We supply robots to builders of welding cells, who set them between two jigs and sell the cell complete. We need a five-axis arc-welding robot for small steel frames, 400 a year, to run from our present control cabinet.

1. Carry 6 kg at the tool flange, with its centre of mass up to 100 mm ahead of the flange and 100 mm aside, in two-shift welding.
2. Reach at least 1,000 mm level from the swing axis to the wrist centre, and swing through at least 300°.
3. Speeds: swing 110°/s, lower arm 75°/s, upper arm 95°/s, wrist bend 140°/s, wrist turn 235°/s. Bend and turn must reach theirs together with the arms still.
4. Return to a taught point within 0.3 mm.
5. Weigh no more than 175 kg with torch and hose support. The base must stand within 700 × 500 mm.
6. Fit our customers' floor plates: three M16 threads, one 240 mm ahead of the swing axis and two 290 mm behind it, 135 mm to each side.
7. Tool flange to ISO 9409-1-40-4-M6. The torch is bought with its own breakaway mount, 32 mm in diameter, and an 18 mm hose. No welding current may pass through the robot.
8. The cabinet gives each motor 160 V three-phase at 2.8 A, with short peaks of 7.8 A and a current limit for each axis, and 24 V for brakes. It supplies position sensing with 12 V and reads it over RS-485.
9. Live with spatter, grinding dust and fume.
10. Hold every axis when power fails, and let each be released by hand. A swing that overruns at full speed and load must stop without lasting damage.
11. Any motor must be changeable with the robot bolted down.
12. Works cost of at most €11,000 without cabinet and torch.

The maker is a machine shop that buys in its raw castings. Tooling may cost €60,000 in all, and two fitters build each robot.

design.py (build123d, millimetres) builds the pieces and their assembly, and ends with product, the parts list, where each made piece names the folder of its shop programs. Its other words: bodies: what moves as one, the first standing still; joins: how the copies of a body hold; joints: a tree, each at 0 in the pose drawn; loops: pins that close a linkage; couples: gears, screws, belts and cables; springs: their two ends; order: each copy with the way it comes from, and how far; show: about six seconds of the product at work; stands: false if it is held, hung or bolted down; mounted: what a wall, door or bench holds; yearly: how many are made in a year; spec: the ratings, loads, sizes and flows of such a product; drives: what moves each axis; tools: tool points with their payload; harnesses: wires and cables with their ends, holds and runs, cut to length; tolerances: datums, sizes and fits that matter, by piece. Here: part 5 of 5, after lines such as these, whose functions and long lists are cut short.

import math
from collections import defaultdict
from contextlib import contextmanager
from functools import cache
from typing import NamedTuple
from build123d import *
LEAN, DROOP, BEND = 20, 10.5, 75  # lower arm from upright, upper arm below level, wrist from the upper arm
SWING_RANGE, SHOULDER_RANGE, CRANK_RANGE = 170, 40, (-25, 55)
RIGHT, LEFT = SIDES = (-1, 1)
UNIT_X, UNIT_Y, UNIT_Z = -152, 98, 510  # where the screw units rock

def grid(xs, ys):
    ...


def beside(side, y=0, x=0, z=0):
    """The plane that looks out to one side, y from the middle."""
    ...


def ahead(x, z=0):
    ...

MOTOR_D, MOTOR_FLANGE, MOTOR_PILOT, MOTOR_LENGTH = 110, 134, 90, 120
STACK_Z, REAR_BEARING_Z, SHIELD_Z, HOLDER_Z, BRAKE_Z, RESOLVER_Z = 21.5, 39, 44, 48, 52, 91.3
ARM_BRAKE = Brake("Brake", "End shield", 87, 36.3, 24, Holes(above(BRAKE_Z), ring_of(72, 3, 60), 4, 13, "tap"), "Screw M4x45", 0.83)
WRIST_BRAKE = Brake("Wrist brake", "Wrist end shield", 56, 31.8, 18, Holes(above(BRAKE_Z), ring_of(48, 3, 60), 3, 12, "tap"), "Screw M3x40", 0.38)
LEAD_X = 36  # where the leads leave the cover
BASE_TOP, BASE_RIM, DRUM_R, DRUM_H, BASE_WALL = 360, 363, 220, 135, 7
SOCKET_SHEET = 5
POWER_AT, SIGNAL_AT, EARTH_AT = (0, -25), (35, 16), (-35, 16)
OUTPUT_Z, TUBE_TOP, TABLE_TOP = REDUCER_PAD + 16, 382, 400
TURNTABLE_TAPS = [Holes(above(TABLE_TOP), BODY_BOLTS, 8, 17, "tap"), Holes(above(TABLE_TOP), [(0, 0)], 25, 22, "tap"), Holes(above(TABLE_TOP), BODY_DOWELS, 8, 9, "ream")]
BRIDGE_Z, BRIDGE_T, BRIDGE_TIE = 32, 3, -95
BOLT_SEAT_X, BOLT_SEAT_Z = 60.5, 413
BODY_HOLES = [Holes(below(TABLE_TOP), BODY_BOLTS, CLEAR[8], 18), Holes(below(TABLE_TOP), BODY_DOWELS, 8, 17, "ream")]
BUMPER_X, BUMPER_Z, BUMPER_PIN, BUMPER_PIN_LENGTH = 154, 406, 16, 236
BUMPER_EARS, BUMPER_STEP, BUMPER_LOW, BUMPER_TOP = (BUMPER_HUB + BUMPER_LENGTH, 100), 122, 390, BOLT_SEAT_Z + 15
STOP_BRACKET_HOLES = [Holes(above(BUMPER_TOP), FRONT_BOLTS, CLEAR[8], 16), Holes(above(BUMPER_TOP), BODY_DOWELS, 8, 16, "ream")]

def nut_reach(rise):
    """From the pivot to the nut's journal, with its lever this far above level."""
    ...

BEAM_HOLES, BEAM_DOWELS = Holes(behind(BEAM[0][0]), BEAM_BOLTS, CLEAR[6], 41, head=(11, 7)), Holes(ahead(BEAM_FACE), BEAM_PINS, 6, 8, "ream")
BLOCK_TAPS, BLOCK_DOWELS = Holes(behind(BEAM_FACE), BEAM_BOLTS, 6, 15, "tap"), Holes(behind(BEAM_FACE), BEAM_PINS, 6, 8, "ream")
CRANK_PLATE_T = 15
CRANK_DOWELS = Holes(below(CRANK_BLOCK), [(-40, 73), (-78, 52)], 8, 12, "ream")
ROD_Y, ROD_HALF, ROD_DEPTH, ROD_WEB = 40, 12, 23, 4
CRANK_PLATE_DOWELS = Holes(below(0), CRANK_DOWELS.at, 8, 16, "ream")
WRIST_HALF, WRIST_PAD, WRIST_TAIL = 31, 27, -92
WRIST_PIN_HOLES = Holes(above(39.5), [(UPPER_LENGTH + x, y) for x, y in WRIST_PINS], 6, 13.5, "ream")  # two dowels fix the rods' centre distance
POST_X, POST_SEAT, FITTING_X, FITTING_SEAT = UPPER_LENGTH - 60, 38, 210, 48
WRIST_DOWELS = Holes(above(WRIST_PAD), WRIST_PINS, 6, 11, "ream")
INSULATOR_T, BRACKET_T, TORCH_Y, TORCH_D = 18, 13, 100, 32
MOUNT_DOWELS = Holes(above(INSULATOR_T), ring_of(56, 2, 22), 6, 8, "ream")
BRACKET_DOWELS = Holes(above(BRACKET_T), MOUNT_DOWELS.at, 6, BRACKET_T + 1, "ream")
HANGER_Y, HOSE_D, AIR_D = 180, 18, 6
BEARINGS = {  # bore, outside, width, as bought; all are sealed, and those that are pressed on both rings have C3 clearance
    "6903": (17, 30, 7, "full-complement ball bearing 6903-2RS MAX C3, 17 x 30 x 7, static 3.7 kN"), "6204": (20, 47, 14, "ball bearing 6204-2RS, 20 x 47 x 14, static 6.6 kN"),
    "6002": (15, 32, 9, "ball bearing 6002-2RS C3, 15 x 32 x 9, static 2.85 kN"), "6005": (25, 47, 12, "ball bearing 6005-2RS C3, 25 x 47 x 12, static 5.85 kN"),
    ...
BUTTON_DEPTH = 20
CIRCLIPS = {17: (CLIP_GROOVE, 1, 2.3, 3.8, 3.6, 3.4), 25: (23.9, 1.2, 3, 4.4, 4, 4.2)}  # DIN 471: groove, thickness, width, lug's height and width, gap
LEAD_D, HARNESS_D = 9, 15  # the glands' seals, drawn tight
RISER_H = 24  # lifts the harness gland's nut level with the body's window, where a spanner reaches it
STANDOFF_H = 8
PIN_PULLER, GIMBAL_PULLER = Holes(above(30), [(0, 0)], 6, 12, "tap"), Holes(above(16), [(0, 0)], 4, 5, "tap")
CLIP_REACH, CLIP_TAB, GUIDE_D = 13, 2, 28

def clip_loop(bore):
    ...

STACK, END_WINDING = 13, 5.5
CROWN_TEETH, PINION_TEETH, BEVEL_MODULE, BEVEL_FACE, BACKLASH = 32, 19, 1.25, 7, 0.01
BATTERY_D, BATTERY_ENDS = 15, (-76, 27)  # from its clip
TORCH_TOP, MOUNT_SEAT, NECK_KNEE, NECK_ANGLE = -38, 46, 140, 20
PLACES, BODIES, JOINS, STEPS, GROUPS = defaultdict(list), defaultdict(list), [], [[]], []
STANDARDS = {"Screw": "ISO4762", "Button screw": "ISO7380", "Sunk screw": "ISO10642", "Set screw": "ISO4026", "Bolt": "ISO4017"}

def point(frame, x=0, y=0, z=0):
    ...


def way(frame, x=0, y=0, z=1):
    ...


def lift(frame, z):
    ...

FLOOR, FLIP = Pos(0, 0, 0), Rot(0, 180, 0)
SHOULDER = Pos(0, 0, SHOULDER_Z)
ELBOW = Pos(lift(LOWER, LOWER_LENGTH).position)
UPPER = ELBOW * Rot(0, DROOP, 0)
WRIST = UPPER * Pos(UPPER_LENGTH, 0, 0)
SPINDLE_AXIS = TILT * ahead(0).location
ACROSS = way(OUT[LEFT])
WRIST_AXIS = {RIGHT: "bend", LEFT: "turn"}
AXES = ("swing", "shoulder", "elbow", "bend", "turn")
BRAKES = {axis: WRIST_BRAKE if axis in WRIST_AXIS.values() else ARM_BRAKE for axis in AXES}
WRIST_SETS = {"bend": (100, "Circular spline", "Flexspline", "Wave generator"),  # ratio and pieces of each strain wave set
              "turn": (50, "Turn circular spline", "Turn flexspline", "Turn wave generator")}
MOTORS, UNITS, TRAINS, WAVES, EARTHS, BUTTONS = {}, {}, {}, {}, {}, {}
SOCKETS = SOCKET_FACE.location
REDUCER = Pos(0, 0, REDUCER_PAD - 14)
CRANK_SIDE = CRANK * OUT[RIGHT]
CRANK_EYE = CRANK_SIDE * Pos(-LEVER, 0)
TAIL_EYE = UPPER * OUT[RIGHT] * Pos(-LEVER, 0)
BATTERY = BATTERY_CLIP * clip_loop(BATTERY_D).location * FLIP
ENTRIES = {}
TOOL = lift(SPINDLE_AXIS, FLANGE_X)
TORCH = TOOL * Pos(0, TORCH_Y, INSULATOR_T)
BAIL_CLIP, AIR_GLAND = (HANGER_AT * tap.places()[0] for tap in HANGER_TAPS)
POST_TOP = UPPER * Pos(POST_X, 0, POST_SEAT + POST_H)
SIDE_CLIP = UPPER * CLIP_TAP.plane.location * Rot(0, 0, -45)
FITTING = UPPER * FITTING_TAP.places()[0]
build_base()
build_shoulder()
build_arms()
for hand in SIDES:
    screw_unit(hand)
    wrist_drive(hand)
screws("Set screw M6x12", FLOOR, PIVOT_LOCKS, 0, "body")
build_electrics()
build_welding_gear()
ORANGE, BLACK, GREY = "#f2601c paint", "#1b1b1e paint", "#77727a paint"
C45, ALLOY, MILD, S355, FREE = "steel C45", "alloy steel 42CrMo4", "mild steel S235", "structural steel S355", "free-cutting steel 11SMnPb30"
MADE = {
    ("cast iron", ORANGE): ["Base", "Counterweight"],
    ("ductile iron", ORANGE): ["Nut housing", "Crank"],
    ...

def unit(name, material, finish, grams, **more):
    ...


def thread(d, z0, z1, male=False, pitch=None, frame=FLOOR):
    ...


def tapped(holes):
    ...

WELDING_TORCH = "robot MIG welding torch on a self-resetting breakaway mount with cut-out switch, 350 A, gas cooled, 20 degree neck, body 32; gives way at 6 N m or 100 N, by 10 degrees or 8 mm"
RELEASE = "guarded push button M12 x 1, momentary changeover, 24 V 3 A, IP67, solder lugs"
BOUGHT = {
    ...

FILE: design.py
    "Grease nipple": unit("grease nipple M6, DIN 71412 A, straight", "zinc steel", "zinc steel", 3.1, threads=[thread(6, -5.5, 0, True)]),
    "Guide screw": unit("slotted shoulder screw DIN 923 M6, shoulder 8 x 5", "steel", "zinc steel", 7, threads=[thread(6, 0, -9, True)]),
    "Dowel 4x10": unit("heavy-duty coiled spring pin 4 x 10, ISO 8748, hardened, 13.5 kN in double shear", "spring steel", "blackened spring steel", 0.8),
    "Dowel 4x16": unit("heavy-duty coiled spring pin 4 x 16, ISO 8748, hardened, 13.5 kN in double shear", "spring steel", "blackened spring steel", 1.3),
    "Button screw M4x10": {"bought": "ISO7380 M4x10", "finish": "zinc steel"}, "Sunk screw M6x16": {"bought": "ISO10642 M6x16", "finish": "zinc steel"},
    "Backup battery": unit("lithium battery pack 7.2 V 2.6 Ah, two ER14505 in line with a fuse, sleeved, 15 x 103, with leads", "lithium thionyl chloride cells in a PVC sleeve", "blue plastic", 39),
    "Battery clip": unit("rubber-lined P-clip 15 x 15", "steel", "black rubber", 12),
    **{f"Seal {shaft}x{d}": unit(f"rotary shaft seal {shaft} x {d} x {width}, type A, nbr", "rubber", "black rubber", grams) for shaft, d, width, grams in ((15, 26, 7, 5.5), (20, 28, 4, 3), (40, 52, 7, 12))},
    "Wiper seal": unit("wiper seal 210 x 218 x 6, nbr", "rubber", "black rubber", 14),
    "Pivot bush": unit("flanged composite bush 12 x 14 x 9, flange 20", "mild steel strip with sintered bronze and PTFE lining", "tin-plated steel", 4),
    "Pivot pin": unit("hardened pull-out dowel pin ISO 8735 12 x 30", "hardened steel", "ground steel", 23, threads=tapped(PIN_PULLER)),
    "Trunnion shim": unit("peelable shim ring 94 x 99.8 x 0.5, layers of 0.05", "stainless steel", "bright steel", 3.5),
    "Bore circlip": unit("bore circlip DIN 472 47 x 1.75, groove 49.5 x 1.85", "spring steel", "blackened spring steel", 6.5),
    "Gimbal pin": unit("hardened pull-out dowel pin ISO 8735 8 x 16", "hardened steel", "ground steel", 5.5, threads=tapped(GIMBAL_PULLER)),
    "Stop pin": unit(f"hardened and ground shaft {BUMPER_PIN} h6 x {BUMPER_PIN_LENGTH}, chromed", "hardened steel", "chrome", 372),
    "Buffer": unit("polyurethane stop buffer 25 x 20, 92 Shore A, with stud M6 x 10", "rubber", "black rubber", 16, threads=[thread(6, 0, -10, True)]),
    "Nut buffer": unit("polyurethane spring ring 34 x 23 x 20, 92 Shore A", "rubber", "black rubber", 12),
    "Swing buffer": unit("polyurethane spring 40 x 16.5 x 63, 90 Shore A, 8 kN at its full stroke of 19", "rubber", "black rubber", 78),
    "Wave washer": unit("bearing preload wave washer 31.6 x 25.6 x 0.4, three waves, 3.6 high when free, 90 N at 2", "spring steel", "blackened spring steel", 0.85, flexible=True),
    "Brake button": unit(RELEASE, "stainless steel", "bright steel", 11, threads=[thread(12, 0, -10, True)]), "Button cap": unit(RELEASE, "pa6", "yellow plastic", 1),
    "Shim": unit("shim ring DIN 988 17 x 24 x 0.5", "steel", "bright steel", 0.9), "Journal shim": unit("shim ring DIN 988 25 x 35 x 0.5", "steel", "bright steel", 1.8),
    "Key 4x10": unit("parallel key DIN6885 A 4 x 4 x 10, steel C45", C45, "bright steel", 1.1),
    "Key 4x16": unit("parallel key DIN6885 A 4 x 4 x 16, steel C45", C45, "bright steel", 1.9), "Key 6x18": unit("parallel key DIN6885 A 6 x 6 x 18, steel C45", C45, "bright steel", 4.7),
    **{f"Circlip {d}": unit(f"shaft circlip DIN 471 {d} x {t}, groove {groove} x {t + 0.1:.1f}", "spring steel", "blackened spring steel", round(d * t / 18, 1)) for d, (groove, t, *_) in CIRCLIPS.items()},
    "Lead gland": unit("EMC cable gland M16 x 1.5, cable 4.5 to 10 mm, brass, IP68", "brass", "nickel", 24, threads=[thread(16, 0, -8, True)]),
    "Air gland": unit("cable gland M16 x 1.5, cable 4.5 to 10 mm, brass, IP68", "brass", "nickel", 22, threads=[thread(16, 0, -8, True)]),
    "Gland riser": unit("gland extension M25 x 1.5, 24 high, brass", "brass", "nickel", 80, threads=[thread(25, 0, -8, True), thread(25, RISER_H, RISER_H - 10)]),
    "Gland nut": unit("gland locknut M16 x 1.5, brass", "brass", "nickel", 4, threads=[thread(16, 0, 4)]),
    "Harness gland": unit("cable gland M25 x 1.5, cable 8 to 17 mm, nylon, IP68", "pa6", "light grey", 16, threads=[thread(25, 0, -8, True)]),
    "Entry gland": unit("EMC cable gland M25 x 1.5 with reducing seal, cable 6 to 13 mm, brass, IP68", "brass", "nickel", 62, threads=[thread(25, 0, -8, True)]),
    "Harness grommet": unit("rubber grommet 32 x 25, for 3 mm sheet", "rubber", "black rubber", 4.8, flexible=True),
    "Standoff": unit("board spacer M3, 8 high, with stud and tapped end, brass", "brass", "brass", 1.8, threads=[thread(3, 0, -6, True), thread(3, STANDOFF_H, 2)]),
    "Power socket": unit("heavy-duty bulkhead connector, size 16 B, 24 crimp pins and 2 leading earth contacts, 250 V 10 A", "die-cast aluminium, polycarbonate insert", "light grey paint", 190),
    "Signal socket": unit("M23 panel connector, square flange, 6 pins", "brass, PA6 insert", "nickel", 45),
    "Torch mount": unit(WELDING_TORCH, "aluminium case, steel spring", BLACK, 450), "Torch": unit(WELDING_TORCH, "copper alloy", "#8d8f96 paint", 500),
    "Hose clip": unit("rubber-lined P-clip 18 x 15", "steel", "black rubber", 14), "Hose guide": unit("PTFE-lined P-clip 28 x 15", "steel", "black plastic", 19),
    "Tube plug": unit("ribbed plug for round tube 16 x 2", "LDPE", "black plastic", 1), "Washer": {"bought": "ISO7089 M6"},
    "Socket plug": unit("ribbed plug for round tube 26.9 x 2.3", "LDPE", "black plastic", 3),
    "Lock washer": unit("serrated lock washer DIN 6798 A for M4", "spring steel", "zinc", 0.2), "Frame washer": unit("serrated lock washer DIN 6798 A for M8", "spring steel", "zinc", 0.8),
    "Knob": unit("ball knob 16 with shoulder and stud M6 x 12", "steel", "black plastic", 14, threads=[thread(6, 0, -12, True)]),
    "Air fitting": unit("push-in fitting M8, hose 6", "brass", "nickel", 24, threads=[thread(8, 0, -7, True)])}
for name in PLACES:
    kind, _, size = name.rpartition(" ")
    if (kind in STANDARDS or kind == "Dowel") and "x" in size:
        BOUGHT.setdefault(name, {"bought": f"{STANDARDS.get(kind, 'ISO2338')} {size}"})
    elif size in ("inner", "outer") and kind.startswith("Bearing"):
        BOUGHT[name] = {"bought": BEARINGS[kind.split()[1]][3], "material": "bearing steel", "finish": "ground steel"}
PIECES = {name: {"folder": name.lower().replace(" ", "_"), "material": material, "finish": finish} for (material, finish), names in MADE.items() for name in names}
PIECES["Hose post"]["threads"] = [thread(8, -2, -9, True)]
PIECES["Upper arm"]["threads"] = [thread(8, POST_SEAT, WRIST_PAD, frame=Pos(POST_X, 0, 0))]


def hinge(name, on, moves, at, axis=ACROSS, **more):
    return {"name": name, "type": "hinge", "on": on, "moves": moves, "at": at, "axis": axis, **more}


# The upper arm stays between 25 degrees above and 55 below level, so the shoulder leans fully back only with the elbow closed further.
# With the torch on, the wrist bends fully with the torch turned to the side on which its hose runs, and turns fully when it is straight.
JOINTS = [
    hinge("swing", "base", "body", [0, 0, BASE_TOP + 12.5], [0, 0, 1], range=[-SWING_RANGE, SWING_RANGE]),
    hinge("shoulder", "body", "lower arm", point(SHOULDER), range=[-SHOULDER_RANGE - LEAN, SHOULDER_RANGE - LEAN], after={"shoulder": 0, "elbow": 15 + LEAN - DROOP, "bend": 0, "turn": 0}),
    hinge("elbow", "lower arm", "upper arm", point(ELBOW), range=[end - DROOP for end in CRANK_RANGE], after={"shoulder": 0, "bend": 0, "turn": 0}),
    hinge("bend", "upper arm", "wrist", point(WRIST), range=[-90 - BEND, 90 - BEND], after={"shoulder": 0, "elbow": 0, "bend": 0, "turn": -90}),
    hinge("turn", "wrist", "flange", point(SPINDLE_AXIS, 0, 0, 51), way(SPINDLE_AXIS), range=[-180, 180], after={"shoulder": 0, "elbow": 0, "turn": 0, "bend": -BEND}),
    hinge("turn disc", "wrist", "turn disc", point(WRIST, 0, 20, 0)),
    hinge("crank", "lower arm", "crank", point(CRANK_SIDE, 0, 0, 85)),
    hinge("parallel rod", "upper arm", "parallel rod", point(TAIL_EYE, 0, 0, ROD_Y)),
    hinge("swing input", "base", "swing input", point(REDUCER), [0, 0, 1])]
LOOPS = [{"between": ["parallel rod", "elbow nut"], "at": point(CRANK_EYE, 0, 0, ROD_Y), "axis": ACROSS}]
COUPLES = [
    {"follows": "swing input", "drive": "swing", "ratio": -100, "between": ["Swing reducer input-1", "Swing reducer output-1"], "unit": True},
    {"follows": "swing rotor", "drive": "swing input", "between": ["Motor pulley-1", "Swing pulley-1"], "belt": "Belt-1"},
    {"follows": "turn disc", "drive": "turn", "ratio": -PINION_TEETH / CROWN_TEETH, "between": ["Crown gear-1", "Pinion-1"]}]
SPRINGS = []
for axis, parts in MOTORS.items():
    JOINTS.append(hinge(f"{axis} rotor", parts["fixed"], f"{axis} rotor", point(parts["frame"]), way(parts["frame"])))
for axis, parts in UNITS.items():
    stroke = [nut_reach(rise) - parts["reach"] for rise in CRANK_RANGE]
    JOINTS += [hinge(f"{axis} yoke", "body", f"{axis} yoke", point(parts["unit"])),
               {"name": f"{axis} nut", "type": "slide", "on": f"{axis} yoke", "moves": f"{axis} nut", "at": point(parts["nut"]), "axis": way(parts["unit"]), "range": [stroke[0] - 1, stroke[1] + 1]}]
    LOOPS.append({"between": [f"{axis} nut", "crank" if axis == "elbow" else "lower arm"], "at": point(parts["nut"], 0, UNIT_Y - ROD_Y, 0), "axis": ACROSS})
    COUPLES.append({"follows": f"{axis} rotor", "drive": f"{axis} nut", "ratio": 360 / 5, "between": [parts["screw"], parts["ball_nut"]], "unit": True})
    SPRINGS += parts["folds"].values()
for side, train in TRAINS.items():
    axis = WRIST_AXIS[side]
    JOINTS += [hinge(body, arm, body, point(frame, 0, 0, 76), way(frame)) for body, arm, frame in zip(train["discs"], ("body", "upper arm"), train["frames"])]
    for rod, outer, outer_pin, inner, inner_pin in train["rods"]:
        JOINTS.append(hinge(rod, outer, rod, outer_pin))
        LOOPS.append({"between": [rod, inner], "at": inner_pin, "axis": ACROSS})
    COUPLES.append({"follows": f"{axis} rotor", "drive": f"{axis} shaft", "ratio": -WRIST_SETS[axis][0], "between": WAVES[axis], "unit": True})

# Rails, all from the control cabinet, which holds the five drives, the fuses, the brake contactor and the stop circuit that cuts them:
#   160 V three-phase, 2.8 A a motor (7.8 A peak at most): power socket 1-3 to the swing motor; 4-15 to J1 of the power board, and from its J2-J5 to the other four.
#   24 V from the brake contactor, 3.3 A: power socket 16, over each release button's resting contact to its brake. The power board clamps each coil at 34 V, so that it bites at once.
#   24 V for release by hand, 0.83 A: power socket 17 to the buttons' working contacts. 0 V: power socket 18-20.
#   Earth: the power socket's two leading contacts, 25 and 26, to the shelf in the base and to the connector plate. From the shelf 4 mm2 runs up to the body, and on over shoulder
#   and elbow. Each motor's earth core has its own screw on shelf or body, so no earth passes a board or an inner plug. The cables' outer screens are earthed in their glands.
#   24 V stop circuit, 0.1 A: the torch mount's normally closed switch, by two cores in the torch hose to the wire feeder, and from there to the cabinet.
#   12 V, 0.3 A, and RS-485: signal socket to J1 of the measurement board, which excites and reads the five resolvers on J2-J6, and goes on counting their turns on its 7.2 V battery.
BODY_AXES = ("turn", "shoulder", "bend", "elbow")  # in the order of the boards' sockets
PHASES = {"U": "brown", "V": "black", "W": "grey"}
RESOLVER_LEADS = {"EXC_P": "red", "EXC_N": "black", "SIN_P_{}": "yellow", "SIN_N_{}": "blue", "COS_P_{}": "green", "COS_N_{}": "white", "GND": "grey"}  # three twisted pairs, and the drain of their screens
SERIAL_INLET = [("+12V", "red"), ("GND", "black"), ("RS485_A", "white"), ("RS485_B", "brown"), ("GND", "grey")]  # two twisted pairs, and the drain
FREE_PIN = "-"
POWER_INLET = [net for axes, more in ((BODY_AXES[:2], FREE_PIN), (BODY_AXES[2:], "BRAKE_SWING"))
               for net in (*[f"{phase}_{axis.upper()}" for axis in axes for phase in PHASES], more, "0V", *[f"BRAKE_{axis.upper()}" for axis in axes])]
MOTOR_AMPS = 2.8
MOTOR_CABLE = "screened hybrid servo robot cable, 600 V, spatter-proof PUR: 4x0.5, 2x0.34 and three screened twisted pairs 0.14"


def lead(on, frame, by="lead", **more):
    return {"on": on, "by": by, "at": point(frame), "out": way(frame), "row": way(frame, 0, 1, 0), **more}


def hold(frame, **by):
    return {**by, "at": point(frame), "along": way(frame)}


def earth_lug(name, x, y):
    screw, seat = EARTHS[name]
    return {"on": screw, "by": "ring M4", "at": point(seat), "out": way(seat, x, y, 0), "row": way(seat)}


BASE_PLUGS = {  # behind the connector plate, which comes off with its own harness: kind, place, and the two harnesses that meet
    "swing power": ("Mini-Fit 2x3", Pos(-225, 66, 150), "Swing motor", "Inlet"), "swing signal": ("JST SM 7", Pos(-225, -66, 150), "Swing motor", "Main"),
    "body power": ("Mini-Fit 2x10", beside(LEFT, 10, -322, 32).location * Rot(0, 0, 90), "Inlet", "Main"), "body signal": ("JST SM 5", Pos(-318, -70, 68), "Inlet", "Main")}
EARTH_WIRE = "4 mm2 flex green-yellow"


def base_plugs(harness):
    return {name: {"by": kind, "mates": f"{other}.{name}", "at": point(at), "out": way(at, z=out), "row": way(at, 0, 1, 0), "fitted_in_place": True}
            for name, (kind, at, *pair) in BASE_PLUGS.items() for own, other, out in ((*pair, 1), (*pair[::-1], -1)) if own == harness}


def plug(board, number):
    return {"board": f"{board} board-1", "ref": f"J{number}", "after": "Measurement board-1", "fitted_in_place": True, "keyed": "numbered sleeve and length"}


def strip(frame, body):
    return {"by": "strip", "at": point(frame), "along": way(frame), "body": body}


def motor_cores(axis):
    """Net, end in the motor, size and colour, amps: six for power and earth, seven for the signal plug."""
    name, amps = axis.upper(), BRAKES[axis].amps
    return [*[(f"{phase}_{name}", f"winding.{k + 1}", f"AWG20 flex 600 V {colour}", MOTOR_AMPS) for k, (phase, colour) in enumerate(PHASES.items())],
            ("PE", "lug.1", "AWG20 flex green-yellow", 0), (f"BRAKE_{name}", "brake.1", "AWG22 flex red", amps), ("0V", "brake.2", "AWG22 flex blue", amps),
            *[(net.format(name), None if net == "GND" else f"resolver.{k + 1}", f"AWG26 flex {colour}", 0.02) for k, (net, colour) in enumerate(RESOLVER_LEADS.items())]]


def motor_harness(axis, plugs, earth, holds, outside, far_end, tails):
    """One jacketed cable, stripped under the motor's cover and before its two plugs and its earth lug."""
    parts, (power, signal), cores = MOTORS[axis], plugs, motor_cores(axis)
    frame, brake = parts["frame"], BRAKES[axis]
    pins = ["earth.1" if core[0] == "PE" else f"{power}.{k + 1}" for k, core in enumerate(cores[:6])] + [f"{signal}.{k + 1}" for k in range(len(RESOLVER_LEADS))]
    return {"name": f"{axis.title()} motor", "after": parts["stator"],
            "ends": {"winding": lead(parts["winding"], frame * Pos(38, 0, STACK_Z + STACK + END_WINDING), "weld", pitch=2.4),
                     "brake": lead(parts["brake"], frame * Rot(0, 0, 22) * ahead(brake.d / 2, 76).location, "solder", pitch=1.6),
                     "resolver": lead(parts["resolver"], frame * Pos(0, -14.5, RESOLVER_Z + 16) * Rot(0, 0, 90), pitch=1),
                     "lug": earth_lug(axis, -1, 0), "near": strip(frame * Pos(LEAD_X, 0, MOTOR_LENGTH), parts["fixed"]), "far": far_end, "earth": earth, **plugs},
            "holds": {"inside": hold(frame * Pos(LEAD_X, 0, 108)), "motor": hold(frame * Pos(LEAD_X, 0, MOTOR_LENGTH + 13), by=parts["gland"]), **holds},
            "runs": [["winding", 80, point(frame, 48, 0, 60), point(frame, 48, 0, 90), "inside", 12, "near", 13, "motor", *outside, "far", *tails[0], power],
                     ["brake", 45 if brake is ARM_BRAKE else 55, point(frame, 46, 15, 92), "inside"],
                     {"via": ["resolver", 70, point(frame, 14, -24, 112), point(frame, 30, -12, 99), "inside"], "cover": "twisted"},
                     ["lug", 100, point(frame, -22, 30, 104), point(frame, 5, 27, 110), point(frame, 28, 13, 99), "inside"],
                     {"via": ["far", *tails[1], signal], "cover": "twisted"}, ["far", *tails[2], "earth"]],
            "wires": [*[[net, end, f"near.{k + 1}", *wire] for k, (net, end, *wire) in enumerate(cores) if end],
                      *[[net, f"far.{k + 1}", pin, *wire] for k, ((net, _, *wire), pin) in enumerate(zip(cores, pins))]],
            "cables": [{"kind": MOTOR_CABLE, "d": LEAD_D, "from": "near", "to": "far", "cores": [[net, str(k + 1), str(k + 1), *wire] for k, (net, _, *wire) in enumerate(cores)]}]}


def body_harness(axis):
    gland, entry = ENTRIES[axis]
    number, side, frame = 2 + BODY_AXES.index(axis), math.copysign(1, entry.position.Y), MOTORS[axis]["frame"]
    loop = [545, point(frame, 90, side * 25, 195), point(FLOOR, -30, side * 235, 420)] if axis in UNITS else [360, point(frame, 90, 0, 195)]
    earth = [140 if axis in UNITS else 105]
    return motor_harness(axis, {"power": plug("Power", number), "signal": plug("Measurement", number)}, earth_lug(f"{axis} cable", side, 0), {"entry": hold(lift(entry, 13), by=gland)},
                         [*loop, "entry", 29], strip(lift(entry, -16), "body"), ([80], [165], earth) if side == LEFT else ([150], [95], earth))


def swing_harness():
    tails = [[185, point(FLOOR, -178, 35, 232)], [185, point(FLOOR, -178, -35, 232)], [320, point(FLOOR, -178, 15, 236), point(FLOOR, -245, 84, 150)]]
    return motor_harness("swing", base_plugs("Swing motor"), earth_lug("swing cable", 0, 1), {}, [12], strip(MOTORS["swing"]["frame"] * Pos(LEAD_X, 0, MOTOR_LENGTH + 25), "base"), tails)


def body_wires():
    """Pin of the power board's inlet, net, where it starts on the connector plate, size and colour, amps."""
    feeds = {f"{phase}_{axis.upper()}": (f"xp.{4 + k}", f"AWG20 flex 600 V {PHASES[phase]}", MOTOR_AMPS) for k, (axis, phase) in enumerate(grid(BODY_AXES, PHASES))}
    feeds |= {f"BRAKE_{axis.upper()}": (f"{axis} button.1", "AWG22 flex red", size.amps) for axis, size in BRAKES.items()}
    return [(k + 1, net, *feeds.get(net, (f"xp.{19 + k // 10}", "AWG22 flex blue", ARM_BRAKE.amps + WRIST_BRAKE.amps))) for k, net in enumerate(POWER_INLET) if net != FREE_PIN]


def serial_cable(start, end):
    return {"kind": "4x0.14 screened torsion robot cable, two twisted pairs", "d": 4.2, "from": start, "to": end,
            "cores": [[net, str(k + 1), str(k + 1), colour, 0.3] for k, (net, colour) in enumerate(SERIAL_INLET)]}


def inlet_harness():
    """On the connector plate: from its sockets, over the release buttons, to the plugs in the base."""
    inward = lambda at: SOCKETS * Pos(*at, SOCKET_SHEET - 12) * FLIP
    buttons = {f"{axis} button": lead(name, lift(place, -BUTTON_DEPTH) * FLIP, "solder", pitch=3) for axis, (name, place) in BUTTONS.items()}  # lugs: common, resting, working
    chain = lambda pin, lug: zip([f"xp.{pin}", *[f"{end}.{lug}" for end in buttons]], [f"{end}.{lug}" for end in buttons])
    swing = zip(("xp.1", "xp.2", "xp.3", None, "swing button.1", "xp.18"), motor_cores("swing"))
    return {"name": "Inlet", "after": "Connector plate-1",
            "ends": {"xp": lead("Connector plate-1", inward(POWER_AT) * Rot(0, 0, 90), "heavy-duty 26", drawn="Power socket-1", fitted_in_place=True, mm2=4),
                     "xs": lead("Connector plate-1", inward(SIGNAL_AT), "M23 6", drawn="Signal socket-1", fitted_in_place=True),
                     "earth": earth_lug("socket", -1, 0), "plate earth": earth_lug("plate", -1, 0), **base_plugs("Inlet"), **buttons},
            "holds": {"sockets": hold(beside(LEFT, 30, -262, 112).location), "buttons": hold(Pos(-232, 0, 150))},
            "runs": [["xp", 55, "sockets"], ["sockets", 110, "earth"], ["sockets", 80, "plate earth"], ["sockets", 65, "swing power"], ["sockets", 160, point(FLOOR, -315, 72, 70), "body power"],
                     ["sockets", 60, "buttons"], *[["buttons", length, end] for length, end in zip((75, 55, 50, 55, 75), buttons)], ["xs", 130, "body signal"]],
            "wires": [*[[net, feed, f"swing power.{k + 1}", *wire] for k, (feed, (net, _, *wire)) in enumerate(swing) if feed],
                      *[[net, feed, f"body power.{pin}", *wire] for pin, net, feed, *wire in body_wires()],
                      *[["BRAKES", *ends, "AWG20 flex red", round(sum(size.amps for size in BRAKES.values()), 1)] for ends in chain(16, 2)],
                      *[["+24V", *ends, "AWG22 flex orange", ARM_BRAKE.amps] for ends in chain(17, 3)],
                      ["PE", "xp.25", "earth.1", EARTH_WIRE], ["PE", "xp.26", "plate earth.1", "1.5 mm2 green-yellow"]],
            "cables": [serial_cable("xs", "body signal")]}


def main_harness():
    """From the plugs in the base, under the swing drive and up its hollow axis, where fine wires and two thin screened cables lie loose and take the twist."""
    return {"name": "Main", "after": "Harness gland-1",
            "ends": {**base_plugs("Main"), "earth": earth_lug("column", -1, 0), "body earth": earth_lug("body", 1, 0),
                     "power": plug("Power", 1), "serial": plug("Measurement", 1), "signal": plug("Measurement", 6)},
            "holds": {"plugs": hold(Pos(0, -40, 0) * ahead(-260, 26).location), "bridge": hold(ahead(BRIDGE_TIE, BRIDGE_Z - HARNESS_D / 2).location, tie="Cable bridge-1"),
                      "table": hold(lift(FLOOR, TABLE_TOP + RISER_H + 13), by="Harness gland-1"), "bay": hold(lift(FLOOR, TABLE_TOP + RISER_H + 26))},
            "runs": [["body power", 85, "plugs"], ["body signal", 95, point(FLOOR, -312, -62, 24), "plugs"], ["earth", 90, "plugs"], ["swing signal", 195, point(FLOOR, -300, -84, 75), "plugs"],
                     {"via": ["plugs", 180, point(FLOOR, -170, -12, 24), "bridge"], "cover": "braid"},
                     ["bridge", 511, point(FLOOR, -24, 0, 19), point(FLOOR, 0, 0, 40), point(FLOOR, 0, 0, 200), "table", 13, "bay", 90, "power"],
                     ["bay", 100, "serial"], ["bay", 115, "signal"], ["bay", 120, "body earth"]],
            "wires": [*[[net, f"body power.{pin}", f"power.{pin}", *wire] for pin, net, _, *wire in body_wires()], ["PE", "earth.1", "body earth.1", EARTH_WIRE]],
            "cables": [{"kind": "6x0.08 screened torsion robot cable, three twisted pairs", "d": 4.2, "from": "swing signal", "to": "signal",
                        "cores": [[net.format("SWING"), str(k + 1), str(k + 1), colour, 0.02] for k, (net, colour) in enumerate(RESOLVER_LEADS.items())]},
                       serial_cable("body signal", "serial")]}


def bond(name, inner, outer, *loop):
    """An earth wire in a loop beside a pivot, on the left"""
    return {"name": name, "ends": {"inner": inner, "outer": outer}, "runs": [["inner", *loop, "outer"]], "wires": [["PE", "inner.1", "outer.1", EARTH_WIRE]]}


HOSE_HOLD = BAIL_CLIP * clip_loop(HOSE_D).location
HOSE_WAY = [point(place * clip_loop(GUIDE_D).location, z=z) for place in (POST_TOP, SIDE_CLIP) for z in (25, -25)]

HARNESSES = [
    swing_harness(), inlet_harness(), main_harness(), *map(body_harness, BODY_AXES),
    bond("Shoulder bond", earth_lug("cheek", -1, 0), earth_lug("lower arm", 1, 0), 230, point(FLOOR, 115, 85, 710)),
    bond("Elbow bond", earth_lug("fork", 1, 0), earth_lug("upper arm", 0, 1), 195, point(UPPER, 90, 100, -90)),
    {"name": "Battery", "after": "Measurement board-1",
     "ends": {"pack": lead("Backup battery-1", Pos(lift(BATTERY, BATTERY_ENDS[0] + 8).position) * ahead(BATTERY_D / 2).location, pitch=1.5), "board": plug("Measurement", 7)},
     "runs": [["pack", 60, "board"]], "wires": [["VBAT", "pack.1", "board.1", "AWG26 red", 0.02], ["GND", "pack.2", "board.2", "AWG26 black", 0.02]]},
    {"name": "Torch hose",  # slides and twists in its guides on the arm, and goes on to the wire feeder
     "ends": {"torch": lead("Torch mount-1", lift(TORCH, TORCH_TOP) * FLIP, "fitting"), "feeder": {"by": "open", "body": "body", "at": point(HOSE_HOLD, z=-110), "out": way(HOSE_HOLD)}},
     "holds": {"bail": hold(HOSE_HOLD, by="Hose clip-1")},
     "runs": [["torch", 2100, point(FLOOR, 960, 10, 1290), *HOSE_WAY, point(FLOOR, 100, 200, 1080), "bail", 110, "feeder"]],
     "cables": [{"kind": "black MIG torch hose 18x10", "d": HOSE_D, "from": "torch", "to": "feeder",
                 "cores": [["CRASH_IN", "1", "1", "brown 0.5 mm2", 0.1], ["CRASH_OUT", "2", "2", "white 0.5 mm2", 0.1]]}]},
    {"name": "Purge air",  # keeps fume out of the arm
     "ends": {"arm": lead("Air fitting-1", lift(FITTING, 26), "fitting"), "supply": {"by": "open", "body": "body", "at": point(AIR_GLAND, z=-67), "out": way(AIR_GLAND)}},
     "holds": {"bail": hold(lift(AIR_GLAND, 13), by="Air gland-1")},
     "runs": [["arm", 1600, point(FLOOR, 379, 0, 1706), point(FLOOR, -100, 80, 2020), "bail", 80, "supply"]],
     "cables": [{"kind": "black PU hose 6x4", "d": AIR_D, "from": "arm", "to": "supply"}]}]

def dowelled(holes, seat=0):
    """A pair of holes for solid dowels is reamed in one set-up and gauged, so that any two pieces go together. seat: from the holes' plane to the joint face."""
    beside_them = holes.places(-seat)[0] * Pos(-holes.d / 2 - 2, 0)
    axes = [list(place.position) for place in holes.places(-holes.depth / 2)]
    return {"datums": [list(beside_them.position), *axes], "features": [{"at": at, "size": "H7", "position": DOWEL_POSITION} for at in axes]}


DOWEL_POSITION = 0.02
TOLERANCES = {
    "Turntable": dowelled(TURNTABLE_TAPS[2]), "Body": dowelled(BODY_HOLES[1]), "Stop bracket": dowelled(STOP_BRACKET_HOLES[1], BUMPER_TOP - BOLT_SEAT_Z),
    "Crank": dowelled(CRANK_DOWELS), "Crank plate": dowelled(CRANK_PLATE_DOWELS, CRANK_PLATE_T),
    "Screw yoke": dowelled(BEAM_DOWELS), "Screw block": dowelled(BLOCK_DOWELS),
    "Wrist housing": dowelled(WRIST_DOWELS), "Upper arm": dowelled(WRIST_PIN_HOLES, WRIST_PIN_HOLES.plane.origin.Z - WRIST_PAD),
    "Insulator": dowelled(MOUNT_DOWELS), "Torch bracket": dowelled(BRACKET_DOWELS, BRACKET_T)}

product = {
    "name": "Five-axis arc-welding robot",
    "yearly": 400,
    "pieces": {**PIECES, **BOUGHT},
    "bodies": dict(BODIES),
    "joins": JOINS,
    "tolerances": TOLERANCES,
    "joints": JOINTS,
    "loops": LOOPS,
    "couples": COUPLES,
    "springs": SPRINGS,
    # The parallel rod takes the upper arm's moment past the shoulder's screw, which is left with about 105 N m at full reach and payload.
    # The cabinet limits the current: in the arms to twice the rated, which the journals' bearings bear; in the wrist to what rods and bevel gears bear.
    # The bend motor's limit is 50 N m at its reducer, so that bend keeps its own torque while it holds the crown gear's reaction to the turn's peak.
    "drives": [{"joint": axis, "by": [MOTORS[axis]["stator"], MOTORS[axis]["rotor"]], "rated": rated, "peak": peak, "speed": speed, "brake": True, **more} for axis, rated, peak, speed, more in (
        ("swing", 150, 420, 110, {}), ("shoulder", 160, 320, 75, {}), ("elbow", 160, 320, 95, {"with": "shoulder"}), ("bend", 20, 26, 140, {"with": "elbow"}), ("turn", 8, 14, 235, {"with": "bend"}))],
    "tools": [{"on": "Spindle-1", "at": point(TOOL), "payload_kg": 6}],
    "harnesses": HARNESSES,
    "order": [*GROUPS, *STEPS[0]],
    "show": [{"move": dict(zip(AXES, pose)), "seconds": seconds, "steady": welding} for pose, seconds, welding in (
        ((-12, 0, 0, 0, 25), 1.5, True), ((-12, -42, 22, -50, 0), 1.2, False), ((80, -42, 22, -90, -90), 1.2, False),
        ((80, 8, -6, -10, -40), 1.2, False), ((66, 8, -6, -10, -10), 1.2, True), ((0, 0, 0, 0, 0), 1.2, False))],
    "stands": False,
    "mounted": ["Base-1"],
    "spec": {"grams": 155000,
             "mates": [["Spindle-1", "PCD 40"]], "flows": [{"of": "air", "bar": 0.3, "in": point(FITTING, z=10), "out": point(FITTING, z=-6), "bore": 3.5}]}}
